Subject: Handling robots for our press and welding lines

Hello,

We run body-part lines for several car makers. We own the robots and pay for every repair and every stopped shift. For the next programme we need a six-axis industrial robot arm, 2,000 a year, for spot welding, handling and machine tending inside fenced cells.

It must carry 210 kg, with the load's centre 240 mm beyond the tool flange and 270 mm off its axis, and reach 2,700 mm from the main upright axis to the wrist centre. It should turn all the way round, with a little overlap behind. We need at least 100°/s on the three axes that carry the arm, 150°/s at the wrist, and a return to a taught point within 0.1 mm. Our floors and hoists allow 1,200 kg. Cells are dusty and get hosed down: IP65.

It has to fit what we have:
- floor plates 950 mm square, with eight M24 holes at (±300, ±355) and (±355, ±300) mm and two 20 mm pins at (-245, 385) and (245, -385)
- tools to ISO 9409-1, circle 160 mm
- our 400 V cabinet, with three servo channels of 24 A (60 A peak) and three of 10 A (25 A peak), one 24B power plug and one M23 data plug

Two of our fitters must be able to change any motor on site within a shift. If a fault swings the arm round into its end stop at full speed, we want to replace one cheap part, not the robot.

We are aiming at €30,000 for the arm without its cabinet. A foundry and machine works will build it. Its large mill places bores only within a 0.12 mm zone across a big workpiece, and final assembly is two fitters and a hoist.

Please send us a proposal.

Regards,
Head of Equipment, Line Operations

# The design

**What the load asks of each axis**

1. The load's centre lies 480 mm ahead of the wrist centre (240 to the flange, 240 beyond it) and 270 mm off the axis.
   - A6 holds 210 × 9.81 × 0.27 = 560 N m.
   - A4 and A5 see a lever of √(480² + 270²) = 551 mm: 1,135 N m, about 1,170 with the wrist's own weight.
   - At worst that lever lines up with the forearm. A3 then holds 210 × 9.81 × 1.75 = 3,610 N m for the load, and about 4,980 with forearm and wrist.
   - A2, stretched out, holds 210 × 9.81 × 2.905 = 5,980 N m for the load and about 11,000 in all.

**Dividing up 2,700 mm**

2. The shoulder stands 350 mm out from A1 and 675 mm up. The link is 1,155 mm long, 5 more than the plain sum asks, because the shoulder stops 5° above level. The wrist centre lies 1,200 mm ahead of A3. The link hangs on one side of the column. A fork would need a second bearing and a wider column, and would block the way for the hose.

**A shoulder that the cabinet can hold up**

3. A 24 A channel gives a 5.5 kW motor 27 N m. Through 265:1 at 90% that is 6,400 N m, against 11,000 needed, so A2 needs help.
   - A counterweight 0.6 m behind the shoulder would have to weigh 5,800 / (9.81 × 0.6) = 985 kg, which breaks the mass limit.
   - I use a gas-over-oil cylinder. Bore 56 and rod 40 leave 1,206 mm², so 250 bar pulls 30 kN. With the link at its forward end the lever is 194 mm, which gives 5,800 N m and leaves 5,200 for the motor.
   - The pull passes over centre near the upright position, so it also helps when the link leans back. The stroke is 225 mm.
   - The barrel, 68 outside, sees a hoop stress of 25 × (34² + 28²) / (34² − 28²) = 130 MPa, or 172 at the burst disc's 330 bar; S355 yields at 355.

**Motors and reducers**

4. A1, A2 and A3 share one motor frame, and so do A4, A5 and A6. That keeps the operator's spares few and serves the price.

5. All six reducers are bought two-stage cycloidal units. A planetary unit with 3 arcmin of play would let the wrist wander 2.4 mm at 2,700 mm. The bought main bearings also carry the joints; only A5 gets a further bearing, on the side away from its reducer.

| Axis | Ratio in all | Held at worst, N m | Rated, N m | Speed, °/s |
|---|---|---|---|---|
| A1 | 256 | – | 4,900 | 123 |
| A2 | 265 | 5,200 | 6,400 | 115 |
| A3 | 250 | 4,980 | 6,000 | 112 |
| A4 | 221 | 1,170 | 1,600 | 179 |
| A5 | 238 | 1,170 | 1,600 | 172 |
| A6 | 155 | 560 | 900 | 219 |

**Keeping motors off the wrist**

6. The A4 and A5 motors stand on the forearm's rear wall, 200 mm behind A3. At the wrist their 22 kg would add about 22 × 9.81 × 1.4 = 300 N m to A3, which has 1,000 to spare. The A6 motor sits inside the forearm on the wrist's motor plate, since a third long shaft would have to run between the other two.

7. The two drive shafts are 926 mm long and turn at up to about 6,900 rpm. A steel tube of 30 × 26 would whirl at about 5,600 rpm. Carbon tubes on steel hubs whirl near 10,000, an estimate still to be tested.

**Living with a 0.12 mm mill**

8. The fine wrist gears need bores within 0.04 to 0.05 mm. They therefore sit in small castings of their own (motor plate, gear case, neck, swing housing), not in the forearm. The long shafts' splines float and take up the offset.

9. The A1 gear pair does span the large column. Each gear is cut 0.15 thin, and a 0.12 error takes only 2 × 0.12 × tan 20° = 0.09 of that play.

**More than a full turn, and a stop that gives way**

10. A fixed stop would end A1 short of a full circle. Here a lug on the column pushes a loose pin along a track in the base, and A1 ends at 187° either way.
    - At the drive's peak of 12,000 N m the pin takes 40 kN and sees about 130 MPa, against the 335 at which S355 this thick yields, so it stays straight.
    - At full speed it should bend about 30 mm and absorb some 8 kJ. It is then replaced.

**Iron where it stands, aluminium where it is carried**

11. Base, column and link are cored sand castings in ductile iron. At 2,000 a year the patterns pay off, and weldments would need long seams and stress relief. The forearm is A356-T6, because iron would weigh 2.6 times as much at the same walls, and A2 and A3 would carry it. Neck and swing housing are iron, for stiffness in a slim wrist.

**Cables and water**

12. The harness enters by a box on the base and lies in a loose loop under the deck, so that A1's twist spreads over about 1.7 m. It rises through a tube of 98 mm bore in the hollow A1 reducer. One 60 mm hose then takes it along the link to the forearm. A board in the connector box reads all six resolvers, so a single data plug is enough.

13. Lip seals, O-rings, gaskets and flange sealant close the oil rooms and the connector box. Gauge cartridges on A1 to A5 and a pin at A6 find zero again after a motor change.

**Making**

- Large iron pieces: cored, milled, drilled in jigs. Draft is 1.5°, with 4 mm of stock on cut faces.
- Aluminium castings: forearm and gear case in sand, the others in gravity dies.
- Pins, sleeves and shafts: turned; the seats of the gear shafts ground.
- Spur gears: hobbed and case hardened.
- Flat steel plates: laser cut.
- Bought: motors, reducers, bearings, bevel pairs, carbon tubes, accumulators, seals, connectors.

**Assembly and service**

1. Screw the A1 reducer and stop lug to the column, and set the column on the base from above.
2. Fit trailing stop, cover, board and connector box, then the A1 motor and the A2 drive.
3. Hang the link on A2, then the forearm with its A3 drive.
4. Build the wrist's gear case and neck on a bench and slide them into the forearm. Add the long shafts, the rear motors, the swing housing and the flange.
5. Pin in the counterbalance and charge it. Fill with oil and set the zeros.

Five motors come off from outside. For A6 the wrist must be drawn out of the forearm. The A2 and A3 motors bring their input gears with them, so the oil is drained first. Their brakes go too, so a locking pin, still to be sized, must first hold link to column or forearm to link; before a wrist motor comes off, the tool must be taken down.

**Check against the brief**

- Payload 210 kg at its offset: met by the drives, the tightest being A2 and A3 at 81% and 83% of their rating. The tilt that the reducers' main bearings may take is still to be confirmed with their supplier.
- Reach: met, 2,701 mm. With the shoulder at its forward limit, 5° above level, the level reach is 350 + 1,155 × cos 5° + 1,200 = 2,701 mm. A link of 1,150 mm would make the lengths add up to 2,700 mm, but would reach only 2,696 mm.
- Full turn with overlap: met, ±185°.
- Speeds: met, 112°/s or more on A1 to A3 and 172°/s or more at the wrist.
- Return within 0.1 mm: to be tested; no axis has a second encoder on its output. Between approaches from opposite sides, the A1 gears' play alone makes up to (0.3 + 0.09) × 2,700 / (132 × 64) = 0.12 mm, which is too much, and the reducers' own play adds to it, so closer gears alone won't do: the control must reach each point from one side.
- Mass: met for the arm, 1,070 of 1,200 kg. With its load, 1,280 kg stand on the floor: does your limit mean the arm alone?
- IP65: to be tested.
- Floor plate, tool circle, cabinet channels and plugs: met; the foot is 830 mm square. The connector box and its sockets reach about 85 mm past the plate's edge, some 35 mm or more above it, so that side must stay free, with room for the plugs; please confirm that it can.
- Motor change within a shift: missed on A2 and A3 until their locking pins, and the bosses that take them, are worked out; to be tested on the other axes, of which A6 is the slow one.
- Full-speed run into the A1 stop: to be tested; the plate over the pin may have to be changed with it. If so, the plate must be made stronger, as you allow only one part. The stops of A2, A3 and A5 bear only the drives' peak torque and a slow run-in, and A4 and A6 have none. For a full-speed run-in on A2, A3 or A5 the need is therefore missed: these axes need replaceable crush pieces behind their buffers; their size is to be worked out, and may cost A5 some swing. A2 has none to give at its forward end, which sets the reach: its piece must crush beyond that end, yet stop the link before the counterbalance's piston strikes the gland.
- 2,000 a year with two fitters and a hoist: missed with one pair, though the bench-built units help; assembly time is to be tested. One pair on one shift has about 1,800 hours a year, or 54 minutes for an arm with some 300 screws, which is too little. Several pairs must work side by side, which the works has yet to agree to; a timed build must show how many.
- €30,000: not costed, so not shown; quotes for castings and bought parts must be added up before release. Shared motor frames, iron castings and a single resolver for each axis serve it.

Other trade-offs: the counterbalance has seals and gas to look after, and the wrist axes are coupled, which the controller must make up for. I still need your word that yours can, and that it reads the resolver board's RS-485 signal.

The model that follows has neither locking pins nor crush pieces. Both change castings and hold up its release; the number of fitters doesn't.

design.py (build123d, millimetres) builds the pieces and their assembly, and ends with product, the parts list, where each made piece names the folder of its shop programs. Its other words: bodies: what moves as one, the first standing still; joins: how the copies of a body hold; joints: a tree, each at 0 in the pose drawn; stops: copies that meet at the end of a range; loops: pins that close a linkage; couples: gears, screws, belts and cables; cables: drawn only; order: each copy with the way it comes from, and how far; show: about six seconds of the product at work; stands: false if it is held, hung or bolted down; mounted: what a wall, door or bench holds; yearly: how many are made in a year; spec: the ratings, loads, sizes and flows of such a product; drives: what moves each axis; tools: tool points with their payload; tolerances: datums, sizes and fits that matter, by piece. Part 1 of 5:

FILE: design.py
"""Six-axis industrial robot, 210 kg at 2,700 mm, with a gas-over-oil counterbalance and an in-line wrist."""
import math
from bisect import bisect
from dataclasses import dataclass, replace
from functools import cache
from itertools import accumulate

from build123d import *


# ---- Axes
SHOULDER_OUT, SHOULDER_UP = 350, 675
LINK_LENGTH = 1155  # reaches 2,701 with the shoulder at its forward limit, 5 degrees above level
FOREARM_LENGTH, FOREARM_DROP = 1200, 41
FLANGE_OUT = 240
POSE = {"A1": 5, "A2": -140, "A3": 142, "A4": 0, "A5": 25, "A6": 0}
LIMITS = {"A1": (-185, 185), "A2": (-140, -5), "A3": (-120, 155), "A4": (-350, 350), "A5": (-125, 125), "A6": (-350, 350)}
OVERRUN = 2  # from the end of a range to its buffer
MASTERING = {"A2": -120, "A3": 135}  # where the gauge pins meet their notches; on the other axes at 0

# ---- Shop sizes
DRAFT = 1.5
STOCK, FINE_STOCK = 4, 2.5  # on the cut faces of large and of small castings
LEAD = 0.8  # lead-in chamfer of seats and spigots
EDGE_BREAK = 0.5  # comes off the square cut edges of large pieces; small pieces are tumbled
PLAY = 0.04  # comes off spigots and sliding shafts
PILOT_PLAY = 0.02  # comes off the ground spigots of motors and reducers, which centre the gears
GASKET_SHEET, GASKET = 1, 0.8  # rubber gaskets, free and squeezed
LIP_GRIP = 0.6  # a seal's lip is drawn so far into its shaft
PRESS, K5 = 0.03, 0.01  # what goes on ground shafts under large wheels, and under bearings, bevels and small gears; these hubs slide on at 150 C
PITCH = {3: 0.5, 4: 0.7, 5: 0.8, 6: 1, 8: 1.25, 10: 1.5, 12: 1.75, 16: 2, 20: 2.5}
CLEAR = {3: 3.4, 4: 4.5, 5: 5.5, 6: 6.6, 8: 9, 10: 11, 12: 13.5, 16: 17.5, 24: 25}
CAP_HEAD = {3: (5.5, 2.5), 4: (7, 3), 5: (8.5, 4), 6: (10, 5), 8: (13, 6), 10: (16, 8), 12: (18, 10), 16: (24, 14)}  # ISO 4762: head, key
X, Y, Z = Vector(1, 0, 0), Vector(0, 1, 0), Vector(0, 0, 1)
CUT = Mode.SUBTRACT
CENTRE = ((0, 0),)


def facing(origin, normal, x_dir=None):
    """The plane of a face; its z points out of the metal."""
    return Plane(origin, x_dir or (Y if abs(normal.X) > 0.99 else X), normal)


def polar(radius, angle):
    return radius * math.cos(math.radians(angle)), radius * math.sin(math.radians(angle))


def circle_of(count, d, start=0.0):
    return tuple(polar(d / 2, start + 360 * k / count) for k in range(count))


def corners(wide, high):
    return tuple((i * wide / 2, j * high / 2) for i, j in ((1, 1), (-1, 1), (-1, -1), (1, -1)))


# ---- Sculpted bodies
def section(x, y0, y1, z0, z1, n, mid, slope):
    """The outline across X at x: y0 to y1 wide at the parting mid, z0 to z1 high; n says how full it is above and below."""
    y, half, edges = (y0 + y1) / 2, (y1 - y0) / 2, []
    for high, power in zip((z1 - mid, z0 - mid), n):
        lean = min(slope * abs(high), 0.6 * half)
        turns = [k * math.pi / 400 for k in range(401)]
        rise = [abs(math.sin(t)) ** (2 / power) if 0 < k < 400 else 0 for k, t in enumerate(turns)]
        fine = [Vector(x, y + (half - lean * r) * math.copysign(abs(math.cos(t)) ** (2 / power), math.cos(t)), mid + high * r) for t, r in zip(turns, rise)]
        run = [0, *accumulate((b - a).length for a, b in zip(fine, fine[1:]))]
        spots = [(bisect(run, s := run[-1] * k / 12) - 1, s) for k in range(1, 12)]
        points = [fine[0], *(fine[i] + (fine[i + 1] - fine[i]) * ((s - run[i]) / (run[i + 1] - run[i])) for i, s in spots), fine[-1]]
        ways = [Vector(0, -lean, way * high).normalized() * min(run[-1] / 12, abs(high)) for way in (1, -1)]
        edges.append(Edge.make_spline(points, ways, parameters=list(range(13)), scale=False))
    return Wire(edges)


def barrel(row, depth):
    """Rows that close an end as a barrel about Z."""
    x, y0, y1, z0, z1, *n = row
    y, half, out = (y0 + y1) / 2, (y1 - y0) / 2, []
    for f in (0.12, 0.2, 0.3, 0.4, 0.5, 0.6, 0.7, 0.8, 0.87, 0.93, 0.97, 0.99, 1):
        low = 1 - 1.3 * (1 - f) ** 4
        out.append((x + depth * (1 - math.sqrt(1 - f * f)), y - half * f, y + half * f, z0 * low, z1 * low, *n))
    return out


def even(rows, count):
    """Rows at even steps, on curves that pass through the given ones and never overshoot them."""
    steps = [math.hypot(b[0] - a[0], max(abs(v - u) for u, v in zip(a[1:5], b[1:5]))) for a, b in zip(rows, rows[1:])]
    rates = [[(v - u) / h for u, v in zip(a, b)] for a, b, h in zip(rows, rows[1:], steps)]
    slopes = [rates[0], *([2 * p * q / (p + q) if p * q > 0 else 0 for p, q in zip(a, b)] for a, b in zip(rates, rates[1:])), rates[-1]]
    out = []
    for i in range(count):
        s, k = i * sum(steps) / (count - 1), 0
        while k < len(steps) - 1 and s > steps[k]:
            s, k = s - steps[k], k + 1
        t, h = s / steps[k], steps[k]
        out.append([(1 + 2 * t) * (1 - t) ** 2 * a + t * (1 - t) ** 2 * h * p + t * t * (3 - 2 * t) * b + t * t * (t - 1) * h * q
                    for a, b, p, q in zip(rows[k], rows[k + 1], slopes[k], slopes[k + 1])])
    return out


def body(rows, parting, wall=0, end=0, count=24):
    """A smooth solid along the parting plane's x through rows (x, y0, y1, z0, z1, n above, n below).
    end: radius of a barrel that closes the far end. With wall: the room inside."""
    if wall:
        near = [(rows[max(k - 1, 0)], rows[min(k + 1, len(rows) - 1)]) for k in range(len(rows))]
        rows = [(r[0], *(r[i] + wall * math.hypot(1, (b[i] - a[i]) / (b[0] - a[0])) * (1 if i % 2 else -1) for i in range(1, 5)), *r[5:]) for r, (a, b) in zip(rows, near)]
    rows = even([*rows[:-1], *barrel(rows[-1], -end)[::-1]] if end else rows, count)
    near = [(rows[max(k - 1, 0)], rows[min(k + 1, count - 1)]) for k in range(count)]
    steep = [min(math.hypot(1, max(abs(b[1] - a[1]), abs(b[2] - a[2])) / (b[0] - a[0])), 4) for a, b in near]
    return Solid.make_loft([parting.location * section(*r[:5], r[5:], 0, math.tan(math.radians(2 * DRAFT)) * s) for r, s in zip(rows, steep)])


# ---- Plain features; each works on the part that is being built
def rounded(points):
    """The corners of a polygon as (start, middle, end, centre); a point's third number is its radius, a sharp corner has no centre."""
    out = []
    for a, b, c in zip([points[-1], *points], points, [*points[1:], points[0]]):
        tip = Vector(*b[:2])
        if len(b) == 2:
            out.append((tip, tip, tip, None))
            continue
        back, on = ((Vector(*p[:2]) - tip).normalized() for p in (a, c))
        half, inward = math.radians(back.get_angle(on)) / 2, (back + on).normalized()
        centre, leg = tip + inward * (b[2] / math.sin(half)), b[2] / math.tan(half)
        out.append((tip + back * leg, centre - inward * b[2], tip + on * leg, centre))
    return out


def winding(points):
    return math.copysign(1, sum(a[0] * b[1] - a[1] * b[0] for a, b in zip(points, [*points[1:], points[0]])))


def outline(plane, points):
    """The sketch of a polygon with rounded corners."""
    turns = rounded(points[::int(winding(points))])
    with BuildSketch(plane, mode=Mode.PRIVATE) as sketch:
        with BuildLine():
            for (start, middle, end, centre), following in zip(turns, [*turns[1:], turns[0]]):
                if centre is not None:
                    ThreePointArc(start, middle, end)
                if (following[0] - end).length > 1e-5:
                    Line(end, following[0])
        make_face()
    return sketch.sketch


def oblong(wide, high, radius, x=0, y=0):
    return [(x + u, y + v, radius) if radius else (x + u, y + v) for u, v in corners(wide, high)]


def turned(points, plane=Plane.XY, mode=Mode.ADD):
    """Revolves (radius, height) about the plane's z."""
    revolve(outline(Plane(plane.origin, plane.x_dir, -plane.y_dir), points), Axis(plane.origin, plane.z_dir), mode=mode)


def prism(points, z0, z1, plane=Plane.XY, mode=Mode.ADD):
    extrude(outline(plane.offset(z0), points), z1 - z0, dir=plane.z_dir, mode=mode)


def lofted(levels, plane=Plane.XY, mode=Mode.ADD):
    """A ruled body through (height, outline) levels."""
    loft([outline(plane.offset(z), points).face() for z, points in levels], ruled=True, mode=mode)


def inset(points, by):
    """The outline with each side moved inward."""
    way, out = winding(points), []
    for a, b, c in zip([points[-1], *points], points, [*points[1:], points[0]]):
        m, n = (Vector(p[1] - q[1], q[0] - p[0]).normalized() * way for p, q in ((a, b), (b, c)))
        step = (m + n) * (by / (1 + m.dot(n)))
        out.append((b[0] + step.X, b[1] + step.Y, *(max(r - math.copysign(1, m.cross(n).Z * way) * by, 2) for r in b[2:])))
    return out


def lug(points, z0, z1, plane=Plane.XY, mode=Mode.ADD, edge=0):
    """A cast pad that narrows by the draft from z0 to z1, where its edge is bevelled."""
    lean, way = abs(z1 - z0) * math.tan(math.radians(DRAFT)), math.copysign(edge, z1 - z0)
    lofted([(z0, points), (z1 - way, inset(points, lean)), *([(z1, inset(points, lean + edge))] if edge else [])], plane, mode)


def boss(d, z0, z1, plane=Plane.XY, edge=4, mode=Mode.ADD):
    """A round cast boss, widest at z0, with a rounded edge at z1."""
    turned([(0, z0), (d / 2, z0), (d / 2 - abs(z1 - z0) * math.tan(math.radians(DRAFT)), z1, edge), (0, z1)], plane, mode)


def flute(radius, points):
    """A shallow round hollow; its floor is the arc through three points, and it opens toward +z."""
    way = Edge.make_three_point_arc(*(Vector(point) + Z * radius for point in points))
    revolve(Face(Wire.make_circle(radius, Plane(way @ 0, way @ 0 - way.arc_center, way % 0))), Axis(way.arc_center, way.normal()), math.degrees(way.length / way.radius), mode=CUT)


def rods(d, z0, z1, spots=CENTRE, plane=Plane.XY, mode=Mode.ADD):
    with Locations(*[plane.location * Pos(x, y, (z0 + z1) / 2) for x, y in spots]):
        Cylinder(d / 2, abs(z1 - z0), mode=mode)


# ---- Machined features: heights are measured from the feature's plane, toward the tool
@dataclass
class Seat:
    """A round face, bore or spigot. mouth: the height of its lead-in; fit: it takes a bearing, seal or pilot."""
    name: str
    plane: Plane
    d: float
    floor: float = 0
    top: float = STOCK
    inner: float = 0
    mouth: float = None
    fit: bool = False
    spots: tuple = CENTRE
    band: str = "H7"

    def cut(self):
        r, i = self.d / 2, self.inner / 2
        outer, inner = [(r, self.floor), (r, self.top)], [(i, self.top), (i, self.floor)]
        if self.mouth is not None and i:
            inner = [(i - LEAD, self.top), (i - LEAD, self.mouth), (i, self.mouth - LEAD), (i, self.floor)]
        elif self.mouth is not None:
            outer = [(r, self.floor), (r, self.mouth - LEAD), (r + LEAD + self.top - self.mouth, self.top)]
        ring = Solid.revolve(outline(Plane.XZ, list(dict.fromkeys(outer + inner))).face(), 360, Axis.Z)
        add([self.plane.location * Pos(x, y) * ring for x, y in self.spots], mode=CUT)


SIDE_CUTTER = 100


@dataclass
class BackFace(Seat):
    """A face that looks away from the tool, at its top. gap: the cutter's shank keeps so many degrees off a lug on +x, and leaves a cusp there."""
    gap: float = 0

    def cut(self):
        if not self.gap:
            return super().cut()
        x, y = polar((self.inner + SIDE_CUTTER) / 2, self.gap)
        cusp, (left, right) = (x - math.sqrt(SIDE_CUTTER ** 2 / 4 - y * y), 0), (polar(self.inner / 2, side * self.gap) for side in (1, -1))
        with BuildSketch(self.plane.offset(self.floor), mode=Mode.PRIVATE) as swept:
            Circle(self.d / 2)
            with BuildLine():
                ThreePointArc(left, (-self.inner / 2, 0), right)
                RadiusArc(right, cusp, SIDE_CUTTER / 2)
                RadiusArc(cusp, left, SIDE_CUTTER / 2)
            make_face(mode=CUT)
        extrude(swept.sketch, self.top - self.floor, dir=self.plane.z_dir, mode=CUT)


class Undercut(Seat):
    """A groove in the wall of a bore."""


def pilot_bore(name, plane, d, deep, spots=CENTRE):
    return Seat(name, plane, d, -deep, 0, mouth=0, fit=True, spots=spots)


THIN_CORD = 2
FACE_RINGS = {"Base": 240, "A1 motor": 184, "A6 motor": 114, "Neck": 120, "A5 carrier": 138, "Trunnion": 67, "Rod": 30}  # bores of the O-rings in joint faces
SNAP_RINGS = {55: (56.2, 2.3, 1.5), 58: (59.2, 2.3, 1.5), 68: (69.2, 2.3, 1.5), 95: (97.2, 3.4, 2.5)}  # type SB by bore: groove, width, thickness


def face_groove(ring, plane):
    """It squeezes its O-ring by a fifth."""
    middle = FACE_RINGS[ring] + THIN_CORD
    return Seat("O-ring groove", plane, middle + 1.5 * THIN_CORD, -0.8 * THIN_CORD, 0, middle - 1.5 * THIN_CORD)


def snap_groove(plane, bore):
    groove, _, thick = SNAP_RINGS[bore]
    return Undercut("snap ring groove", plane, groove, 0, thick + 0.1)


@dataclass
class Pocket:
    """A flat, slot or window with a convex outline."""
    name: str
    plane: Plane
    points: list
    floor: float = 0
    top: float = STOCK

    def cut(self):
        prism(self.points, self.floor, self.top, self.plane, CUT)


@dataclass
class Holes:
    """Drilled holes; with a pitch, d is the thread's, which is tapped so deep."""
    name: str
    plane: Plane
    spots: tuple
    d: float
    depth: float
    pitch: float = 0
    tapped: float = 0
    reamed: bool = False
    top: float = 0

    def cut(self):
        r, core = self.d / 2, (self.d - self.pitch) / 2
        step = [(r, -self.tapped), (core, -self.tapped)] if self.pitch else []
        hole = Solid.revolve(outline(Plane.XZ, [(0, self.top), (r, self.top), *step, (core, -self.depth), (0, -self.depth)]).face(), 360, Axis.Z)
        add([place * hole for place in self.places()], mode=CUT)

    def places(self, frame=Location(), up=0):
        return [frame * self.plane.location * Pos(x, y, up) for x, y in self.spots]

    def threads(self):
        return [{"male": False, "d": self.d, "pitch": self.pitch, "from": a.position, "to": b.position} for a, b in zip(self.places(), self.places(up=-self.tapped))]


class Notch(Holes):
    """The cone that a drill's point leaves: a gauge pin finds its lowest place."""

    def cut(self):
        turned([(0, 0), (self.d / 2, 0), (self.d / 2, -self.depth), (0, -self.depth - 0.3 * self.d)], self.plane, CUT)


def zero_notch(plane):
    return Notch("zero notch", plane, CENTRE, 5, 0.2)


def tapped(name, plane, spots, d, engaged, pitch=None, spare=2):
    """Tapped holes for a thread that goes in by engaged; tap and drill each go spare pitches further."""
    pitch = pitch or PITCH[d]
    deep = math.ceil(engaged + spare * pitch)
    return Holes(name, plane, spots, d, math.ceil(deep + spare * pitch), pitch, deep)


@dataclass
class Screws:
    """A pattern of ISO 4762 screws; plane is the tapped face, grip what they clamp on it."""
    plane: Plane
    spots: tuple
    d: int
    length: int
    grip: float

    def tapped(self, name, through=0):
        return tapped(name, self.plane, self.spots, self.d, through or self.length - self.grip)

    def blind(self, name):
        """The shortest holes, for a wall that holds oil."""
        return tapped(name, self.plane, self.spots, self.d, self.length - self.grip, spare=1.6)

    def places(self, frame=Location()):
        return [frame * self.plane.location * Pos(x, y, self.grip) for x, y in self.spots]

    def seen_from(self, plane):
        return tuple(tuple(plane.to_local_coords(place.position))[:2] for place in self.places())

    def clear(self, name, plane, depth=None):
        return Holes(name, plane, self.seen_from(plane), CLEAR[self.d], (depth or self.grip) + 1)


def machine(features):
    for feature in features:
        feature.cut()


@dataclass
class Turning:
    """A turned shape from z = start: outside and bore are steps of (diameter, z at its end); grooves and, in the bore, recesses (root diameter, from, to);
    threads (d, pitch, tip, end)."""
    start: float
    outside: list
    bore: list = ()
    grooves: list = ()
    threads: list = ()
    lead: float = 0.5
    recesses: list = ()

    def side(self, way):
        """The (radius, z) corners of the outside (1) or the bore (-1), every sharp edge chamfered."""
        steps, z0, points = self.outside if way > 0 else self.bore, self.start, []
        for k, (d, z1) in enumerate(steps):
            rises = [way * (d - steps[j][0]) / 2 if 0 <= j < len(steps) else math.inf for j in (k - 1, k + 1)]
            tips = {z: lead for size, pitch, tip, end in self.threads if size == d for z, lead in ((tip, 0.75 * pitch * (way > 0)), (end, 0))}
            first, last = ((max(rise, 0) if rise < 1.3 * tips.get(z, self.lead) else tips.get(z, self.lead)) * bool(d) for z, rise in zip((z0, z1), rises))
            points += [(d / 2 - way * first, z0), (d / 2, z0 + first), (d / 2, z1 - last), (d / 2 - way * last, z1)]
            z0 = z1
        return list(dict.fromkeys((round(r, 4), round(z, 4)) for r, z in points)) or [(0, self.start), (0, self.end)]

    @property
    def end(self):
        return self.outside[-1][1]

    def turn(self):
        turned(self.side(1) + self.side(-1)[::-1])
        for d, z0, z1 in self.grooves:
            sleeve(2 * d, d, z0, z1, mode=CUT)
        for d, z0, z1 in self.recesses:
            rods(d, z0, z1, mode=CUT)

    def listed(self):
        return [{"male": any(d == size for size, _ in self.outside), "d": d, "pitch": pitch, "from": [0, 0, tip], "to": [0, 0, end]} for d, pitch, tip, end in self.threads]


def sleeve(d, bore, z0, z1, plane=Plane.XY, mode=Mode.ADD):
    turned([(bore / 2, z0), (d / 2, z0), (d / 2, z1), (bore / 2, z1)], plane, mode)


def ring_groove(bore, cord, z):
    """The groove of an O-ring on a spigot."""
    return bore, z - 0.7 * cord, z + 0.7 * cord


@dataclass
class Gasket:
    """A flat seal; holes are (diameter, spots)."""
    edge: list
    window: list
    holes: list
    thick: float = GASKET_SHEET


def cut_gasket(shape):
    with BuildPart() as gasket:
        prism(shape.edge, 0, shape.thick)
        prism(shape.window, 0, shape.thick, mode=CUT)
        for d, spots in shape.holes:
            rods(d, 0, shape.thick, spots, mode=CUT)
    return gasket.part


# ---- Keys and gears: a key and a tooth both lie on +x
KEYS = {12: (4, 4, 2.5), 28: (8, 5, 3), 30: (8, 5, 3), 32: (10, 8, 5), 44: (8, 5, 3), 140: (16, 7, 4)}  # DIN 6885 B by shaft: width, height, depth in it; hollow shafts take small, low keys
SEAT_CORNER = 2
CIRCLIPS = {12: (11.5, 15.5, 1), 30: (28.6, 35.6, 1.5)}  # DIN 471 by shaft: groove, outside, thickness


def key_top(shaft):
    _, high, sunk = KEYS[shaft]
    return shaft / 2 - sunk + high


def keyway_top(shaft):
    return key_top(shaft) + 0.3


def keyway(shaft, z0, z1):
    prism(oblong(keyway_top(shaft), KEYS[shaft][0], 0, keyway_top(shaft) / 2), z0, z1, mode=CUT)


def keyseat(shaft, middle, length):
    """For a square-ended key of that length; the cutter's round corners lie beyond it."""
    wide, _, sunk = KEYS[shaft]
    return Pocket("keyseat", facing((shaft / 2 - sunk, 0, middle), X, Z), oblong(length + 2 * SEAT_CORNER, wide, SEAT_CORNER), 0, sunk + 2.1)


def key(shaft, length, plane=Plane.XY):
    wide, high, _ = KEYS[shaft]
    prism(oblong(length - 0.2, wide - 0.02, 0), 0, high, plane)


def clip_groove(shaft, z, way):
    """The groove of a circlip on a hub's face at z, which looks that way."""
    root, _, thick = CIRCLIPS[shaft]
    return root, *sorted((z, z + way * (thick + 0.1)))


def clip_room(shaft):
    """How far a shaft stands out of a hub for its circlip."""
    return 1 + 2 * CIRCLIPS[shaft][2]


def flank(module, teeth, backlash, radii=()):
    """(radius, half the tooth's angle) along an involute flank of 20 degrees, from root to tip."""
    pitch, pressure = module * teeth / 2, math.radians(20)
    base, root, tip = pitch * math.cos(pressure), pitch - 1.25 * module, pitch + module
    half = (math.pi * module / 2 - backlash) / (2 * pitch) + math.tan(pressure) - pressure
    low = max(base, root)
    rolls = [(r, math.acos(min(base / r, 1))) for r in radii or (root, low, (3 * low + 2 * tip) / 5, tip)]
    return [(r, math.degrees(half - math.tan(a) + a)) for r, a in rolls]


@dataclass(frozen=True)
class Spur:
    module: float
    teeth: int
    wide: float
    backlash: float = 0.1

    @property
    def tip(self):
        return self.module * (self.teeth + 2)

    @property
    def hub_bore(self):
        """Of the hub that takes it as a spline."""
        return self.module * (self.teeth - 1)

    def cut(self, z0=0):
        """Cuts the tooth gaps out of the blank."""
        side = flank(self.module, self.teeth, self.backlash)
        left, right = [polar(r, a) for r, a in side], [polar(r, 360 / self.teeth - a) for r, a in side]
        with BuildSketch(Plane.XY.offset(z0), mode=Mode.PRIVATE) as gap:
            with BuildLine():
                Polyline(*dict.fromkeys([left[1], left[0], right[0], right[1]]))
                ThreePointArc(*right[1:])
                Polyline(right[3], polar(self.tip / 2 + self.module, 180 / self.teeth), left[3])
                ThreePointArc(*left[1:])
            make_face()
        slot = Solid.extrude(gap.sketch.face(), Z * self.wide)
        add([Rot(0, 0, 360 * k / self.teeth) * slot for k in range(self.teeth)], mode=CUT)


SPLINE, MAIN_SPLINE = Spur(1, 17, 26.5, 0.05), Spur(1, 30, 22, 0.05)  # side-fitting involute splines of the wrist motors and pinions, and of the A2 motor


def spline_hole(spline=SPLINE):
    """The outline that is broached in a hub."""
    side = flank(spline.module, spline.teeth, 0, [spline.hub_bore / 2 + rise for rise in (-0.1, 0.3, 0.7, 1.2, 1.7)])
    return [polar(r, 360 * k / spline.teeth + way * a) for k in range(spline.teeth) for way in (-1, 1) for r, a in side[::-way]]


def make_gear(spur, blank, shaft=None, cuts=()):
    with BuildPart() as gear:
        blank.turn()
        spur.cut()
        if shaft:
            keyway(shaft, blank.start, blank.end)
        machine(cuts)
    return gear.part


def gear_blank(spur, bore):
    return Turning(0, [(spur.tip, spur.wide)], [(bore, spur.wide)])


# ---- Standard parts
BEARINGS = {"6000": (10, 26, 8), "6002": (15, 32, 9), "6004": (20, 42, 12), "6005": (25, 47, 12), "6006": (30, 55, 13), "6902": (15, 28, 7),
            "16004": (20, 42, 8), "61809": (45, 58, 7), "61815": (75, 95, 10), "61830": (150, 190, 20), "61907": (35, 55, 10), "SL04 5008": (40, 68, 38)}
BUFFER, LUG_BUFFER, WRIST_BUFFER = (40, 28, 8, 12), (40, 16, 8, 12), (60, 12, 8, 8)  # across, high, stud, its length
WAVE_SPRING = (26, 31.8, 0.35, 4, 3, 2)  # bore, outside, strip, waves, free and fitted height
BIG_PLUG, SMALL_PLUG = (18, 1.5, 10), (10, 1, 8)  # DIN 906: thread, pitch, length
HOSE_D, HOSE_BORE, FITTING_LENGTH, GUIDE_STUD = 60, 52, 30, (10, 14)
CORD = 3  # of the reducers' O-rings


def socket_key(across, z0, z1):
    prism(circle_of(6, across / math.cos(math.pi / 6)), z0, z1, mode=CUT)


@cache
def make_screw(d, length):
    head, across = CAP_HEAD[d]
    with BuildPart() as screw:
        turned([(0, -length), (d / 2 - 0.6, -length), (d / 2, 0.6 - length), (d / 2, 0), (head / 2, 0), (head / 2, 0.9 * d), (head / 2 - 0.09 * d, d), (0, d)])
        socket_key(across, 0.45 * d, d)
    return screw.part


@cache
def make_ring(bore, d, wide):
    with BuildPart() as ring:
        Turning(0, [(d, wide)], [(bore, wide)], lead=0.3).turn()
    return ring.part


def make_shim(bore, d, thick):
    with BuildPart() as shim:
        sleeve(d, bore + 0.1, 0, thick)
    return shim.part


def ball_row(code, play=0):
    """Where the rings part: the row of rolling elements is drawn as a rib of the inner ring."""
    bore, d, wide = BEARINGS[code]
    land, track = ((bore + share * (d - bore)) / 2 + play for share in (0.3, 0.7))
    return [(land, 0.3 * wide - play), (track, 0.3 * wide - play), (track, 0.7 * wide + play), (land, 0.7 * wide + play)]


@cache
def make_inner_ring(code):
    (bore, _, wide), row = BEARINGS[code], ball_row(code)
    with BuildPart() as ring:
        turned([(bore / 2, 0.3), (bore / 2 + 0.3, 0), (row[0][0], 0), *row, (row[0][0], wide), (bore / 2 + 0.3, wide), (bore / 2, wide - 0.3)])
    return ring.part


@cache
def make_outer_ring(code):
    (bore, d, wide), row = BEARINGS[code], ball_row(code, PLAY / 2)
    r, shield, land = (d + K5) / 2, row[0][0], (bore + 2 * d) / 6  # its light press is drawn on the ring
    with BuildPart() as ring:
        turned([(shield, 0.3), (land, 0.3), (land, 0), (r - 0.3, 0), (r, 0.3), (r, wide - 0.3), (r - 0.3, wide), (land, wide), (land, wide - 0.3), (shield, wide - 0.3), *row[::-1]])
    return ring.part


@cache
def make_lip_seal(bore, d, wide):
    r, lip = d / 2, bore / 2 - LIP_GRIP
    with BuildPart() as seal:
        turned([(lip + 1.6, 0), (r, 0), (r, wide), (r - 1.2, wide), (r - 1.2, 1.5), (lip + 2.6, 1.5), (lip + 2.1, wide - 1), (lip, wide - 1), (lip, wide - 2)])
    return seal.part


def make_twin_seal(bore, d, wide):
    """It parts two oil rooms, with a lip toward each."""
    r, lip = d / 2, bore / 2 - LIP_GRIP
    half = [(lip, 0.3), (lip + 1, 0.3), (lip + 1.9, wide / 2 - 0.6), (r - 1, wide / 2 - 0.6), (r - 1, 0), (r, 0)]
    with BuildPart() as seal:
        turned([(lip + 1.1, wide / 2), *half, *((radius, wide - z) for radius, z in half[::-1])])
    return seal.part


@cache
def make_wave_spring():
    bore, d, thick, waves, _, fitted = WAVE_SPRING
    crest, steps = (fitted - thick) / 2 + 0.2, 8 * waves
    with BuildPart() as spring:
        loft([outline(Plane.XZ.rotated((0, 0, 360 * k / steps)), oblong((d - bore) / 2, thick, 0, (d + bore) / 4, fitted / 2 + crest * math.sin(k * math.pi / 4))).face()
              for k in range(steps)])
    return spring.part


def make_u_cup(bore, d, wide):
    """Its lips look toward +z."""
    inner, outer, middle, grip = bore / 2, d / 2, (bore + d) / 4, 0.04 * (d - bore)
    with BuildPart() as seal:
        turned([(inner, 0), (outer, 0), (outer + grip, wide - 1), (outer, wide), (middle + 0.8, wide), (middle, wide / 2), (middle - 0.8, wide), (inner, wide), (inner - grip, wide - 1)])
    return seal.part


@cache
def make_snap_ring(bore):
    groove, wide, thick = SNAP_RINGS[bore]
    with BuildPart() as ring:
        sleeve(groove, groove - 2 * wide, 0, thick)
        prism(oblong(4 * wide, 4 * wide, 0, groove / 2), 0, thick, mode=CUT)
    return ring.part


def make_split_ring(bore, d, wide, gap=3):
    with BuildPart() as ring:
        sleeve(d, bore, 0, wide)
        prism(oblong(d / 2, gap, 0, -d / 2), 0, wide, mode=CUT)
    return ring.part


def make_grommet(d, deep, holes):
    """It is slit, and grips each cable in a hole of its own; holes are (diameter, spot)."""
    with BuildPart() as grommet:
        Turning(-deep, [(d + 0.6, 0), (d + 10, 4)], lead=1).turn()
        for bore, spot in holes:
            rods(bore, -deep, 4, [spot], mode=CUT)
    return grommet.part


def make_o_ring(bore, cord=THIN_CORD):
    with BuildPart() as ring:
        Torus((bore + cord) / 2, cord / 2)
    return ring.part


@cache
def make_key(shaft, length):
    with BuildPart() as part:
        key(shaft, length)
    return part.part


@cache
def make_buffer(d, high, stud, length):
    with BuildPart() as buffer:
        turned([(0, -length), (stud / 2, -length), (stud / 2, 0), (d / 2, 0), (d / 2, high, d / 10), (0, high)])
    return buffer.part


@cache
def make_plug(d, pitch, length):
    with BuildPart() as plug:
        Turning(-length, [(d, 0)], lead=pitch / 2).turn()
        socket_key(d // 2, -length / 2, 0)
    return plug.part


def plug_holes(name, plane, spots, plug, depth, top=0):
    d, pitch, length = plug
    return Holes(name, plane, spots, d, depth, pitch, length + 2 * pitch, top=top)


def fitting_screws(plane):
    return Screws(plane, circle_of(4, 79, 45), 5, 16, 6)


@cache
def make_hose_fitting():
    screws = fitting_screws(Plane.XY)
    with BuildPart() as fitting:
        Turning(0, [(90, screws.grip), (HOSE_D + 8, FITTING_LENGTH)], [(HOSE_BORE, 10), (HOSE_D + 1, FITTING_LENGTH)], lead=1).turn()
        screws.clear("screw holes", Plane.XY.offset(screws.grip)).cut()
    return fitting.part


# ---- Servo motors: origin on the flange face, the shaft points to +z, the sockets lie on +y
@dataclass(frozen=True)
class Motor:
    name: str
    square: int
    length: int
    cap: int
    notch: int
    pilot: int
    circle: int
    screw: tuple  # thread, length
    shaft: int
    shaft_length: int
    stator: int
    air_gap: int
    kg: float
    power_plug: int  # its thread
    flange: int = 14
    stack: tuple = (-140, -36)
    outlet: int = -1  # the way along z that its swivelling sockets are turned
    spline: Spur = None  # without one, it has a key
    centre_thread: int = 0  # DIN 332

    def screws(self, plane):
        return Screws(plane, circle_of(4, self.circle, 45), *self.screw, self.flange)

    def input_screw(self):
        """It draws a reducer's sun onto the shaft."""
        return Screws(Plane.XY.offset(self.shaft_length), CENTRE, self.centre_thread, 60, INPUT_NOSE + SEAL_WASHER[2])

    def centre_hole(self):
        return self.input_screw().tapped("centre thread", 2 * self.centre_thread)

    def sockets(self):
        """The mouths of the power and the resolver socket."""
        return [facing((side * (d + 11) / 2, (self.square + d + 9) / 2, self.cap + 45 + 23 * self.outlet - self.length), Z * self.outlet) for side, d in zip((-1, 1), self.plugs)]

    @property
    def plugs(self):
        return self.power_plug, SIGNAL_PLUG

    def bearings(self):
        return [Pos(0, 0, -24), Pos(0, 0, self.stack[0] - 22)]


# Torque and current are the lasting ones at low speed, the power is that at 3,000 rpm; they give 2.5 times the torque for the second that a move takes.
MAIN_MOTOR = Motor("AC servo motor 5.5 kW 400 V 27 Nm 24 A, up to 5500 rpm, with shaft seal, resolver and 24 V brake 60 Nm", 192, 250, 50, 34, 180, 215, (12, 30), 32, 58, 168, 110, 25, 40, centre_thread=12)
A2_MOTOR = replace(MAIN_MOTOR, name=MAIN_MOTOR.name.replace("with", "with short splined shaft,"), shaft_length=26, spline=MAIN_SPLINE)  # its shaft ends before the planets
WRIST_MOTOR = Motor("AC servo motor 2.5 kW 400 V 9 Nm 10 A, up to 7000 rpm, with splined shaft, shaft seal, resolver and 24 V brake 20 Nm", 126, 240, 14, 25, 110, 130, (8, 30), 19, 40, 100, 62, 11, 23, spline=SPLINE)
REAR_MOTOR = replace(WRIST_MOTOR, outlet=1)
SIGNAL_PLUG, PLUG_LENGTH, PLUG_THREAD = 23, {23: 44, 40: 64}, 8
INPUT_NOSE, SEAL_WASHER, INPUT_SEAL = 39, (12.7, 19, 1.5), (45, 62, 8)  # washer and seal keep the A2 and A3 motors dry


@cache
def make_motor_case(m):
    half, inner, back = m.square / 2, m.square / 2 - m.notch, m.cap - m.length
    quarter = [(half, inner, 2), (inner, inner, m.notch / 3), (inner, half, 2)]
    cross = [(x * c - y * s, x * s + y * c, r) for c, s in ((1, 0), (0, 1), (-1, 0), (0, -1)) for x, y, r in quarter]
    with BuildPart() as case:
        prism(oblong(m.square, m.square, m.notch * 0.7), -m.flange, 0)
        Turning(0, [(m.pilot - PILOT_PLAY, 3.5)]).turn()
        prism(inset(cross, 1), back, -m.flange)
        for z0, z1 in ((-32, -m.flange), (-122, -34), (back + 46, -124), (back, back + 44)):
            prism(cross, z0, z1)
        lug(octagon(inner + m.cap / 4, inner * 0.6, 6), back, -m.length, edge=3)
        for x, y in corners(2 * half - 16, 2 * inner - 12):  # screws of the end shield
            rods(CAP_HEAD[5][0], back - 5, back, [(x, y)])
            prism([(x + u, y + v) for u, v in circle_of(6, 4.6)], back - 5, back - 2, mode=CUT)
        journal, low, high = m.shaft / 2, *m.stack
        turned([(0, 4), (journal + 2, 4), (journal + 2, -10), (journal + 16, -10), (journal + 16, high + 10), (m.stator / 2, high + 10), (m.stator / 2, low - 8),
                (journal + 16, low - 8), (journal + 16, low - 24), (inner, low - 24), (inner, low - 58), (journal + 16, low - 58), (journal + 16, 8 - m.length), (0, 8 - m.length)], mode=CUT)
        rods(CLEAR[m.screw[0]], -m.flange, 0, circle_of(4, m.circle, 45), mode=CUT)
        for d, mouth in zip(m.plugs, m.sockets()):
            prism(oblong(d + 3, d + 7, 4, 0, -3 * m.outlet), -PLUG_THREAD - d - 5, -PLUG_THREAD - 2, mouth)
            rods(d, -PLUG_THREAD - 2, 0, plane=mouth)
    return case.part


@cache
def make_stator(m):
    with BuildPart() as stator:
        sleeve(m.stator, m.air_gap + 1, *m.stack)
        sleeve(m.stator - 10, m.air_gap + 6, m.stack[0] - 7, m.stack[1] + 8)
    return stator.part


@cache
def make_rotor(m):
    with BuildPart() as rotor:
        Turning(14 - m.length, [(m.shaft + 3, m.stack[0] - 8), (m.shaft + 9, m.stack[0]), (m.air_gap - 1, m.stack[1]), (m.shaft + 9, -24), (m.shaft + 3, 0), (m.shaft, m.shaft_length)]).turn()
        if m.spline:
            m.spline.cut(m.shaft_length - m.spline.wide)
        else:
            key(m.shaft, m.shaft_length - 8, keyseat(m.shaft, m.shaft_length / 2, m.shaft_length).plane)
        if m.centre_thread:
            m.centre_hole().cut()
    return rotor.part


def make_motor_bearing(m):
    return make_ring(m.shaft + 3 + PLAY, m.shaft + 32, 14)


@cache
def make_brake(m):
    with BuildPart() as brake:
        d, z = m.square - 2 * m.notch, m.stack[0] - 24
        Turning(z - 32, [(d - 4, z - 28), (d - 16, z - 24), (d, z)], [(m.shaft + 4, z)]).turn()
    return brake.part


@cache
def make_resolver(m):
    with BuildPart() as resolver:
        Turning(16 - m.length, [(m.shaft + 24, 20 - m.length), (m.shaft + 32, 36 - m.length)], [(m.shaft + 4, 36 - m.length)]).turn()
    return resolver.part


@cache
def make_cable_plug(d):
    with BuildPart() as plug:
        Turning(-PLUG_THREAD, [(d + 4, 10), (d + 1, PLUG_LENGTH[d] - 14), (round(0.8 * d), PLUG_LENGTH[d])], [(d, 0), (0, PLUG_LENGTH[d])]).turn()
    return plug.part


# ---- Two-stage cycloidal reducers: origin on the output face, the body lies toward -z. Teeth and lobes are left plain
@dataclass(frozen=True)
class Reducer:
    spur: tuple  # module, teeth of the sun and of a planet
    pins: int  # in the case; each disc has one lobe less
    rated: int  # N m
    kg: tuple  # of case, carrier, input, a disc, an eccentric shaft and a main bearing
    flange: int
    flange_at: tuple  # depths of its two faces
    body: int
    carrier: int
    front: int  # depth at which the case begins
    plate: int  # depth of the carrier's output plate
    length: int
    planet: int  # width of the spur stage
    pilot: int
    way: int  # through the carrier and the discs, for the input
    hollow: int
    case_screws: tuple  # count, circle, first angle, thread, length
    carrier_screws: tuple  # the same, and what they clamp
    clusters: tuple = ()  # where the carrier's screws stand in threes, that first angle apart
    sun_bearings: tuple = ()  # the ball bearings that carry the input: their size, and the depth of each

    @property
    def ratio(self):
        _, sun, planet = self.spur
        return 1 + self.pins * planet / sun

    @property
    def sun(self):
        return self.spur[0] * self.spur[1]

    @property
    def eccentric(self):
        return round(0.35 * self.carrier / self.pins, 1)

    @property
    def race(self):
        """The section of the two angular-contact main bearings."""
        return self.carrier // 15

    @property
    def hub(self):
        return self.carrier - 2 * self.race

    @property
    def crank_circle(self):
        return self.spur[0] * sum(self.spur[1:])

    @property
    def crank(self):
        return (self.hub - self.sun) // 5

    @property
    def disc(self):
        return (self.length - self.race - self.plate) / 2 - 1

    def on_case(self, seat):
        count, circle, start, d, length = self.case_screws
        return Screws(seat.offset(-self.flange_at[1]), circle_of(count, circle, start), d, length, self.flange_at[1] - self.flange_at[0])

    def on_carrier(self, seat=Plane.XY):
        count, circle, start, d, length, grip = self.carrier_screws
        spots = tuple(polar(circle / 2, middle + k * start) for middle in self.clusters for k in (-1, 0, 1)) or circle_of(count, circle, start)
        return Screws(Plane(seat.origin, seat.x_dir, -seat.z_dir) if self.bolted_through else seat, spots, d, length, grip)

    @property
    def bolted_through(self):
        return self.carrier_screws[-1] > self.plate

    @property
    def o_ring(self):
        """Its bore, and its place on the case's spigot."""
        return self.body - 1.6 * CORD, Pos(0, 0, 7 - self.flange_at[0] if self.bolted_through else -7 - self.flange_at[1])

    def cranks(self):
        return [Pos(x, y) for x, y in circle_of(3, self.crank_circle)]

    def discs(self):
        return [Pos(self.eccentric, 0, -self.plate - 0.5 - self.disc), Pos(-self.eccentric, 0, -self.plate - 1.5 - 2 * self.disc)]

    def bearings(self):
        return [Pos(0, 0, -self.plate), Pos(0, 0, -self.length)]

    def sun_seats(self):
        """(bore, outside, from, to) of each bearing of the input, the one at the output end last."""
        return [(bore, d, -depth, wide - depth) for depth in self.sun_bearings[1:] for bore, d, wide in [BEARINGS[self.sun_bearings[0]]]]


PILOT_HIGH, POSTS = 5, (60, 180, 300)
SCALLOP_HIGH = 36
REDUCERS = {  # 64, 265, 250, 65, 71 and 155 to 1
    "A1": Reducer((2.5, 56, 42), 84, 4900, (33, 49, 7.5, 6.5, 1.5, 3.6), 490, (42, 122), 410, 380, 42, 74, 144, 18, 220, 178, 120, (18, 456, 10, 16, 110), (16, 300, 0, 16, 60, 34), (), ("61830", 139, 74)),
    "A2": Reducer((1.75, 15, 66), 60, 7000, (20, 36, 0.3, 6, 3.1, 2.2), 395, (20, 55), 330, 300, 6, 52, 116, 24, 130, 36, 0, (24, 365, 7.5, 12, 55), (18, 168, 10, 16, 60, 36)),
    "A3": Reducer((1.25, 20, 83), 60, 6000, (12.5, 21, 0.55, 4.5, 2.5, 1.2), 325, (20, 50), 270, 246, 6, 46, 116, 20, 120, 36, 0, (18, 298, 0, 12, 55), (15, 180, 0, 16, 60, 36)),
    "A4": Reducer((1.25, 36, 48), 48, 1600, (6.2, 7.5, 0.8, 1.6, 0.45, 0.4), 240, (33, 70), 194, 176, 4, 36, 90, 14, 96, 54, 34, (16, 218, 11.25, 10, 60), (12, 156, 13.5, 10, 40, 24), (0, 90, 180, 270), ("61809", 36)),
    "A5": Reducer((1, 32, 56), 40, 1600, (4.8, 5.4, 0.8, 1.6, 0.42, 0.38), 232, (56, 74), 190, 168, 3, 26, 82, 10, 76, 49, 0, (16, 214, 11.25, 8, 35), (9, 120, 18, 12, 90, 76), POSTS, ("61907", 81, 17)),
    "A6": Reducer((1, 16, 56), 44, 900, (3.2, 4.2, 0.22, 0.42, 0.28, 0.22), 208, (18, 40), 168, 148, 3, 30, 56, 9, 60, 36, 0, (12, 188, 15, 8, 35), (12, 122, 15, 8, 35, 23), (), ("16004", 55, 14))}


def make_reducer_case(g, cuts=()):
    count, circle, start, d, _ = g.case_screws
    bore, groove = g.o_ring
    with BuildPart() as case:
        nose = [(g.body - PILOT_PLAY, -g.front)] if g.front < g.flange_at[0] else []
        Turning(-g.length, [(g.body - PILOT_PLAY, -g.flange_at[1]), (g.flange, -g.flange_at[0]), *nose], [(g.carrier + 1, -g.front - 8), (g.carrier + 10, -g.front)],
                [(bore, groove.position.Z - 2, groove.position.Z + 2)], lead=LEAD).turn()
        rods(CLEAR[d], -g.length, 0, circle_of(count, circle, start), mode=CUT)
        rods(g.race / 3, g.race + 1 - g.length, -g.plate - 1, circle_of(g.pins, g.carrier + 1, 180 / g.pins))
        if not nose:  # scallops between the screws
            for k in range(count):
                prism(oblong(40, 40, 12, g.flange / 2), -g.front - SCALLOP_HIGH, 0, Plane.XY.rotated((0, 0, 360 * k / count)), CUT)
        machine(cuts)
    return case.part


def post(g, turn, grow=0):
    """The outline of one of the carrier's three posts."""
    inner, outer = g.way / 2 + 10, g.hub / 2 - 2
    return inset([(*polar(r, turn + a), 3) for r, a in ((inner, -14), (outer, -27), (outer, -9), (outer, 9), (outer, 27), (inner, 14))], -grow)


def make_reducer_carrier(g, cuts=()):
    with BuildPart() as carrier:
        Turning(-g.plate, [(g.hub, g.race - g.plate), (g.carrier, 0), (g.pilot - PILOT_PLAY, PILOT_HIGH)], lead=LEAD).turn()
        rods(g.hub, -g.length, g.race - g.length)
        sleeve(g.hub + 6, g.hub - 3, -g.length - 1.5, -g.length)
        for turn in POSTS:
            prism(post(g, turn), g.race - g.length, -g.plate)
        rods(g.way, -g.length, PILOT_HIGH if g.bolted_through else max((z + 1 for *_, z in g.sun_seats()), default=10 - g.plate), mode=CUT)
        if g.hollow:
            rods(g.hollow + 6, -g.length, 0, mode=CUT)
        for _, d, z0, z1 in g.sun_seats():
            rods(d, z0, z1, mode=CUT)
        rods(g.pilot - 16, 0, PILOT_HIGH, mode=CUT)
        rods(g.crank, -g.length, 10 - g.plate, circle_of(3, g.crank_circle), mode=CUT)
        bolts = g.on_carrier()
        if g.bolted_through:
            bolts.clear("screw holes", Plane.XY).cut()
            rods(CAP_HEAD[bolts.d][0] + 0.5, -g.length, -bolts.grip, bolts.seen_from(Plane.XY), mode=CUT)
        else:
            bolts.tapped("output threads").cut()
        machine(cuts)
    return carrier.part


@cache
def make_cycloidal_disc(g):
    with BuildPart() as disc:
        sleeve(g.carrier - g.race / 3 - 2 * g.eccentric, g.way, 0, g.disc)
        rods(g.crank + 6, 0, g.disc, circle_of(3, g.crank_circle), mode=CUT)
        for turn in POSTS:
            prism(post(g, turn, g.eccentric + 0.5), 0, g.disc, mode=CUT)
    return disc.part


@cache
def make_crank(g):
    with BuildPart() as crank:
        rods(g.crank, -g.length - 2, 10 - g.plate)
        rods(g.crank_circle - g.sun - 1, -g.length - 2 - g.planet, -g.length - 2)
        for x, _, z in (place.position for place in g.discs()):
            rods(g.crank + 6, z, z + g.disc, [(x, 0)])
    return crank.part


def make_main_bearing(g):
    return make_ring(g.hub + PLAY, g.carrier + 1, g.race)


def make_output_seal(g):
    return make_lip_seal(g.carrier, g.carrier + 10, 8)


def make_input_gear(g, m, motor_face):
    """The sun of A2 and A3: a slim pinion ahead of the motor's shaft, on a hub that the seal runs on. Origin on the motor's face, which lies so far behind the output face."""
    tip, planets = m.shaft_length, motor_face - g.length - 2 - g.planet
    bore = m.spline.hub_bore if m.spline else m.shaft + PLAY / 2
    with BuildPart() as gear:
        Turning(5, [(INPUT_SEAL[0], planets - 2), (g.sun, tip + INPUT_NOSE)], [(bore, tip), (CLEAR[m.centre_thread], tip + INPUT_NOSE)], lead=1).turn()
        if m.spline:
            prism(spline_hole(m.spline), 0, tip, mode=CUT)
        else:
            keyway(m.shaft, 0, tip)
    return gear.part


def make_input_shaft(g, shaft, z0, z1, seat=None, journal=0):
    """A sun shaft that runs in ball bearings in the carrier and takes a gear from z0 to z1, and a bearing on the journal behind that.
    It comes with its key, or with the seat for one; a solid shaft has a groove for the gear's circlip."""
    bore, _, collar_end, end = g.sun_seats()[-1]
    middle = [(g.sun, -g.length - 1), (bore + K5, g.race - g.length), (round(2 * ball_row(g.sun_bearings[0])[0][0]), collar_end)]
    with BuildPart() as part:
        if g.hollow:
            shoulders = [(g.sun + K5, z1 + journal)] * bool(journal) + [(g.sun + 4, z1 + journal + 2)]
            Turning(z0 - 4 * bool(seat), [(shaft + PRESS, z1), *shoulders, *middle, (bore + K5, end)], [(g.hollow, end)]).turn()
        elif g.bolted_through:
            Turning(-g.length - 2 - g.planet, [*middle, (bore + K5, z0), (shaft + K5, z1 + clip_room(shaft))], grooves=[clip_groove(shaft, z1, 1)]).turn()
        else:  # its far end is shut in the carrier, where nothing could back a press: the gear slides on
            Turning(z0 - clip_room(shaft), [(shaft - PLAY / 2, z1), *middle, (bore + K5, end)], grooves=[clip_groove(shaft, z0, -1)]).turn()
        if seat:
            seat.cut()
        else:
            key(shaft, z1 - z0, keyseat(shaft, (z0 + z1) / 2, z1 - z0).plane)
    return part.part


# ---- Mitre gears, bought hardened and lapped: origin at the cones' apex, the hub lies toward +z
@dataclass(frozen=True)
class Mitre:
    module: float
    teeth: int
    face: int
    bore: int
    hub: int
    front: int
    back: int
    recess: int  # in its front, for the circlip

    @property
    def key(self):
        return self.bore, self.back - self.front

    @property
    def middle(self):
        return (self.back + self.front) / 2

    @property
    def shaft_end(self):
        return self.front - clip_room(self.bore)


# The keys are as long as the hubs, and bear 78 and 80 MPa at the peaks of A5 and A6. Bores K6 on seats m5 are always tight, and a circlip keeps each gear on its shim.
A5_MITRE, A6_MITRE = Mitre(2.5, 28, 14, 30, 44, 37, 59, 41), Mitre(2, 20, 9, 12, 24, 14, 32, 20)


@cache
def make_mitre_gear(b):
    cone, lean = b.module * b.teeth / math.sqrt(2), math.sqrt(0.5)
    toe = 1 - b.face / cone

    def on_cone(share, height):
        return share * (cone + height) * lean, share * (cone - height) * lean

    side = [polar(r, 180 * lean / b.teeth - a) for r, a in flank(b.module, b.teeth / lean, 0.12)]
    gap = list(dict.fromkeys([(x - cone, y) for x, y in side] + [(2 * b.module, side[-1][1]), (2 * b.module, -side[-1][1])] + [(x - cone, -y) for x, y in side[::-1]]))
    heel, dish = on_cone(1, -2.5 * b.module), on_cone(toe, -1.4 * b.module)
    with BuildPart(mode=Mode.PRIVATE) as slot:
        lofted([(share * cone, [(x * share, y * share) for x, y in gap]) for share in (toe - 0.05, 1.05)], Plane((0, 0, 0), (1, 0, -1), (1, 0, 1)))
    with BuildPart() as gear:
        turned([(b.bore / 2, b.front), (b.recess / 2, b.front), dish, on_cone(toe, b.module), on_cone(1, b.module), heel, (b.hub / 2, sum(heel) - b.hub / 2), (b.hub / 2, b.back),
                (b.bore / 2 + 0.5, b.back), (b.bore / 2, b.back - 0.5)])
        add([Rot(0, 0, 360 * (k + 0.5) / b.teeth) * slot.part for k in range(b.teeth)], mode=CUT)
        keyway(b.bore, 0, b.back)
    return gear.part


# ---- Gauge cartridges of A1 to A5: the zeroing probe pushes the pin out, against its spring, until it rides through a notch on the next link. The pin stands fast here
GAUGE_PIN, GAUGE_SPRING, GAUGE_BUSH, SPRING_SEAT = (3, 6, 3), (0.5, 6, 12, 8), (4, 8, 3), 2  # stem, head, its height; wire, outside, free and fitted length
CARTRIDGE = Turning(-12, [(8, -2.5), (6, 0), (16, 6), (12, 16)], [(GAUGE_PIN[0] + 0.05, SPRING_SEAT), (GAUGE_BUSH[1], 16)], threads=[(8, 1.25, -12, -2.5)], lead=0.1)
PIN_HEAD_AT, GAUGE_REACH = SPRING_SEAT + GAUGE_SPRING[3], 2 - CARTRIDGE.start  # the notched face passes 2 under the pin
NOTCH_STUD = replace(CARTRIDGE, outside=[*CARTRIDGE.outside[:2], (14, 43)], bore=())
STUD_CUTS = [zero_notch(Plane.XY.offset(NOTCH_STUD.end)), Holes("tommy hole", facing((7, 0, 24), X), CENTRE, 4, 15)]


@cache
def make_notch_stud():
    return lathe_piece(NOTCH_STUD, STUD_CUTS)


def stud_hole(plane, spot):
    return tapped("notch stud", plane, (spot,), 8, -NOTCH_STUD.start)


@cache
def make_gauge_pin():
    stem, head, high = GAUGE_PIN
    with BuildPart() as pin:
        turned([(0, CARTRIDGE.start), (stem / 2, CARTRIDGE.start, 1.3), (stem / 2, PIN_HEAD_AT), (head / 2, PIN_HEAD_AT), (head / 2, PIN_HEAD_AT + high), (0, PIN_HEAD_AT + high)])
    return pin.part


@cache
def make_gauge_spring():
    wire, d, _, fitted = GAUGE_SPRING
    with BuildPart() as spring:
        sleeve(d, d - 2 * wire, 0, fitted)
    return spring.part


@cache
def make_gauge_cartridge():
    with BuildPart() as cartridge:
        CARTRIDGE.turn()
    return cartridge.part


def cartridge_hole(plane):
    return Holes("gauge cartridge", plane, CENTRE, 8, 18, PITCH[8], 15)


EARTH_TAG = (6.4, 14, 1.6)


def earth_screw(plane, spot):
    """On a bare, machined face of each main casting, and of the connector box."""
    return Screws(plane, (spot,), 6, 10, EARTH_TAG[2])


# ---- Base: origin on the floor, under A1
FOOT, FOOT_SIDE, FOOT_THICK, FOOT_RELIEF, FOOT_PAD = 830, 580, 30, 12, 222
BASE_TOP, BASE_WALL = 228, 18
BASE_DECK = BASE_TOP - REDUCERS["A1"].carrier_screws[-1]
BASE_LEVELS = ((FOOT_THICK - 2, 356, 206), (200, 216, 92))  # height, distance of the four main faces, their half width
WINDOW_WIDE, WINDOW_HIGH, WINDOW_UP = 116, 74, 130
TOWER_BACK, TOWER_WALL, TOWER_WIDE, TOWER_TOP, TOWER_FLOOR = -368, -332, 334, 308, 204  # its back stands upright, with no overhang
TUNNEL_END, TUNNEL_WIDE, TUNNEL_HIGH, TUNNEL_UP, BOX_FLANGE = 365, 370, 180, 125, 10
ANCHORS = corners(600, 710) + corners(710, 600)  # for M24
LOCATING_PINS, TOOLING_HOLES = ((-245, 385), (245, -385)), corners(300, 780) + corners(100, 780)
TUBE_SEAT, TUBE_BORE, TUBE_TOP = 108, 98, 454
STOP_MIDDLE, STOP_D, STOP_NECK, STOP_SUNK, STOP_TRAVEL, STOP_PLAY = -300, 45, 36, 14, 111, 0.4
BOARD_WIDE, BOARD_HIGH, BOARD_THICK, BOARD_SIDE, STANDOFF = 120, 96, 1.6, -80, 8
BOARD_HOLES = corners(BOARD_WIDE - 10, BOARD_HIGH - 10) + ((0, 0),)
A1_SEAT = facing((0, 0, BASE_TOP), -Z)
TUNNEL_FACE = facing((TUNNEL_END, 0, TUNNEL_UP), X)
BOARD_FACE = facing((TUNNEL_END + STANDOFF, BOARD_SIDE, TUNNEL_UP), X)
TOWER_SCREWS = Screws(Plane(((TOWER_BACK + TOWER_WALL) / 2 + 3, 0, TOWER_TOP)), tuple((0, 42 * k) for k in range(-3, 4)), 12, 35, 12)
BOX_SCREWS = Screws(TUNNEL_FACE, corners(TUNNEL_WIDE - 24, TUNNEL_HIGH - 24), 6, 20, BOX_FLANGE + GASKET)
BOARD_SCREWS = Screws(BOARD_FACE, BOARD_HOLES, 3, 6, BOARD_THICK)
BOARD_SPACER = (BOARD_SCREWS.d, STANDOFF, 6)  # thread, height, stud
STANDOFF_HOLES = tapped("board standoffs", BOARD_FACE.offset(-STANDOFF), BOARD_HOLES, BOARD_SPACER[0], BOARD_SPACER[2])
BASE_EARTH = earth_screw(TUNNEL_FACE, (0, -55))
ENTRY_FACE, ENTRY_D = facing((TUNNEL_END, 80, TUNNEL_UP), X, Z), 110
UNDERSIDE = facing((0, 0, 0), -Z)
BASE_PLUG = plug_holes("A1 drain", UNDERSIDE.offset(-BASE_DECK), ((-85, 0),), BIG_PLUG, 30)
HARNESS_D, LOOP_RADIUS, LOOP_DROP = 90, 182, 92  # the harness lies in a loop under the deck, loose in two rings
LOOP_GUIDES = [tapped("harness guide", facing((*polar(LOOP_RADIUS, a), BASE_DECK - STOCK), -Z, Vector(*polar(1, a))), CENTRE, *GUIDE_STUD) for a in (90, 195)]

BASE_CUTS = [
    *(Pocket("foot pad", UNDERSIDE, oblong(210, 210, 40, x, y)) for x, y in corners(636, 636)),
    Seat("seat of the A1 screws", UNDERSIDE.offset(-BASE_DECK), 332),
    Seat("A1 face", Plane.XY.offset(BASE_TOP), 420),
    pilot_bore("A1 pilot", Plane.XY.offset(BASE_TOP), REDUCERS["A1"].pilot, PILOT_HIGH + 1),
    face_groove("Base", Plane.XY.offset(BASE_TOP)),
    Seat("cable tube seat", Plane.XY.offset(BASE_TOP - PILOT_HIGH - 1), TUBE_SEAT, -30, 0, mouth=0, fit=True),
    Pocket("tower top", TOWER_SCREWS.plane, oblong(64, TOWER_WIDE, 32)),
    Pocket("track of the trailing stop", Plane((STOP_MIDDLE, 0, TOWER_FLOOR)), oblong(STOP_D + STOP_PLAY, STOP_D + 2 * STOP_TRAVEL, STOP_D / 2), -STOP_SUNK, 0),
    Holes("anchors", Plane.XY.offset(FOOT_THICK), ANCHORS, CLEAR[24], FOOT_THICK + 3, top=1),
    Pocket("connector box face", TUNNEL_FACE, oblong(TUNNEL_WIDE + 90, TUNNEL_HIGH + 24, 32, 0, 9), 0, 10),
    Seat("cable entry", ENTRY_FACE, ENTRY_D, -18, 0, mouth=0),
    REDUCERS["A1"].on_carrier(A1_SEAT).clear("A1 screws", Plane.XY.offset(BASE_TOP)),
    Holes("locating pins", Plane.XY.offset(FOOT_THICK), LOCATING_PINS, 20, FOOT_THICK + 3, reamed=True), Holes("tooling", Plane.XY.offset(FOOT_THICK), TOOLING_HOLES, CLEAR[8], FOOT_THICK),
    TOWER_SCREWS.tapped("tower cover"), BOX_SCREWS.tapped("connector box"), STANDOFF_HOLES, BASE_EARTH.blind("earth point"), BASE_PLUG, *LOOP_GUIDES]


def octagon(far, half, radius):
    return [(*p, radius) for p in ((far, -half), (far, half), (half, far), (-half, far), (-far, half), (-far, -half), (-half, -far), (half, -far))]


def mirrored(half):
    """A whole outline from its half on one side of the x axis."""
    return [*half, *((x, -y, *r) for x, y, *r in half[::-1])]


@cache
def base_skin():
    far, half = FOOT / 2, FOOT_SIDE / 2
    side = [(-TOWER_BACK + 6, 165, 20), (far, FOOT_PAD - 8, 20), (far, half, 20), (half, far, 20)]
    pad = [(far, FOOT_PAD, 8), (far, half, 20), (half, far, 20), (FOOT_PAD, far, 8), (FOOT_PAD, 340, 8), (340, FOOT_PAD, 8)]
    with BuildPart() as base:
        lug(mirrored(side + [(-x, y, r) for x, y, r in side[::-1]]), FOOT_RELIEF, FOOT_THICK, edge=3)
        for turn in range(0, 360, 90):
            lug(inset(pad, 1), FOOT_RELIEF, -STOCK, Plane.XY.rotated((0, 0, turn)))
        lofted([(z, octagon(far, half, 45)) for z, far, half in BASE_LEVELS])
        boss(412, 180, BASE_TOP + STOCK)
        lug(mirrored([(-140, 46, 12), (-261, TOWER_WIDE / 2, 24), (TOWER_BACK, TOWER_WIDE / 2, 24)]), FOOT_THICK - 2, TOWER_FLOOR)
        lug(oblong(TOWER_WALL - TOWER_BACK - 5, TOWER_WIDE - 44, 12, TOWER_SCREWS.plane.origin.X), TOWER_FLOOR, TOWER_TOP + STOCK)
        tunnel = mirrored([(TUNNEL_END + 8, TUNNEL_WIDE / 2 + 8, 12), (290, TUNNEL_WIDE / 2 + 8, 20), (150, 70, 12)])
        lug(tunnel, FOOT_THICK - 4, TUNNEL_UP + TUNNEL_HIGH / 2 + 3, edge=3)
    return base.part


@cache
def base_hollow():
    (low, *wide), (_, *narrow) = BASE_LEVELS
    bottom = inset(octagon(*wide, 50), BASE_WALL * 1.3)
    with BuildPart() as room:
        lofted([(-30, inset(bottom, 2)), (FOOT_RELIEF, bottom), (low, inset(bottom, 1)), (BASE_DECK - STOCK, inset(octagon(*narrow, 50), BASE_WALL))])
        rods(TUBE_SEAT - 2 * STOCK, 150, BASE_TOP + 30)
        for turn in (135, 225, 51, 309):
            prism(oblong(WINDOW_WIDE - 36 * (turn % 45 > 0), WINDOW_HIGH, 16, 0, WINDOW_UP), 170, 335, Plane.YZ.rotated((0, 0, turn)))
        prism(mirrored([(TUNNEL_END - 16, TUNNEL_WIDE / 2 - 12, 10), (296, TUNNEL_WIDE / 2 - 12, 10), (172, 64, 10)]), FOOT_THICK + 2, TUNNEL_UP + TUNNEL_HIGH / 2 - 10)
        prism(mirrored([(-170, 46, 14), (-271, TOWER_WIDE / 2 - 20, 14), (TOWER_BACK + 18, TOWER_WIDE / 2 - 20, 14)]), FOOT_THICK + 2, TOWER_FLOOR - STOP_SUNK - 14)
        rods(ENTRY_D - 2 * STOCK, -40, 30, plane=ENTRY_FACE)
    return room.part


def casting(skin, hollow, cuts):
    """A cored casting and its machining."""
    with BuildPart() as piece:
        add(skin)
        add(hollow, mode=CUT)
        machine(cuts)
    return piece.part


def make_base():
    return casting(base_skin(), base_hollow(), BASE_CUTS)


TUBE_SEAL, TUBE_RING = (110, 130, 12), (105, THIN_CORD, 20)
CABLE_TUBE = Turning(0, [(TUBE_SEAT + 0.09, BASE_TOP - PILOT_HIGH - 1 - BASE_DECK), (114, TUBE_TOP - BASE_DECK - 26), (TUBE_SEAL[0], TUBE_TOP - BASE_DECK)],
                     [(TUBE_BORE, TUBE_TOP - BASE_DECK)], [ring_groove(*TUBE_RING)], lead=1)


def make_cable_tube():
    with BuildPart() as tube:
        CABLE_TUBE.turn()
    return tube.part


STOP_HIGH = TOWER_TOP - TOWER_FLOOR + STOP_SUNK - STOP_PLAY
TRAILING_STOP = Turning(0, [(STOP_D, STOP_HIGH), (STOP_NECK, STOP_HIGH + TOWER_SCREWS.grip + 8)], lead=1)


def make_trailing_stop():
    """Origin under its foot. The lug of A1 pushes it to either end of its track, so A1 passes half a turn both ways.
    It is of soft, tough steel: it stands the drive's peak, and at top speed with the rated load it bends between track and cover, takes the 8 kJ at about 300 kN over 30 mm, and is renewed."""
    with BuildPart() as stop:
        TRAILING_STOP.turn()
    return stop.part


TOWER_COVER = oblong(111, TOWER_WIDE - 4, 12, 38.5)
A1_CARTRIDGE = cartridge_hole(Plane((TOWER_COVER[0][0] - 13, 0, TOWER_SCREWS.grip)))
STOP_SLOT = oblong(STOP_NECK + 1, STOP_NECK + 2 * STOP_TRAVEL + 1, STOP_NECK / 2, STOP_MIDDLE - TOWER_SCREWS.plane.origin.X)


def make_tower_cover():
    with BuildPart() as cover:
        prism(TOWER_COVER, 0, TOWER_SCREWS.grip)
        rods(CLEAR[TOWER_SCREWS.d], 0, TOWER_SCREWS.grip, TOWER_SCREWS.spots, mode=CUT)
        prism(STOP_SLOT, 0, TOWER_SCREWS.grip, mode=CUT)
        A1_CARTRIDGE.cut()
    return cover.part


A1_RING = REDUCERS["A1"].on_case(A1_SEAT)
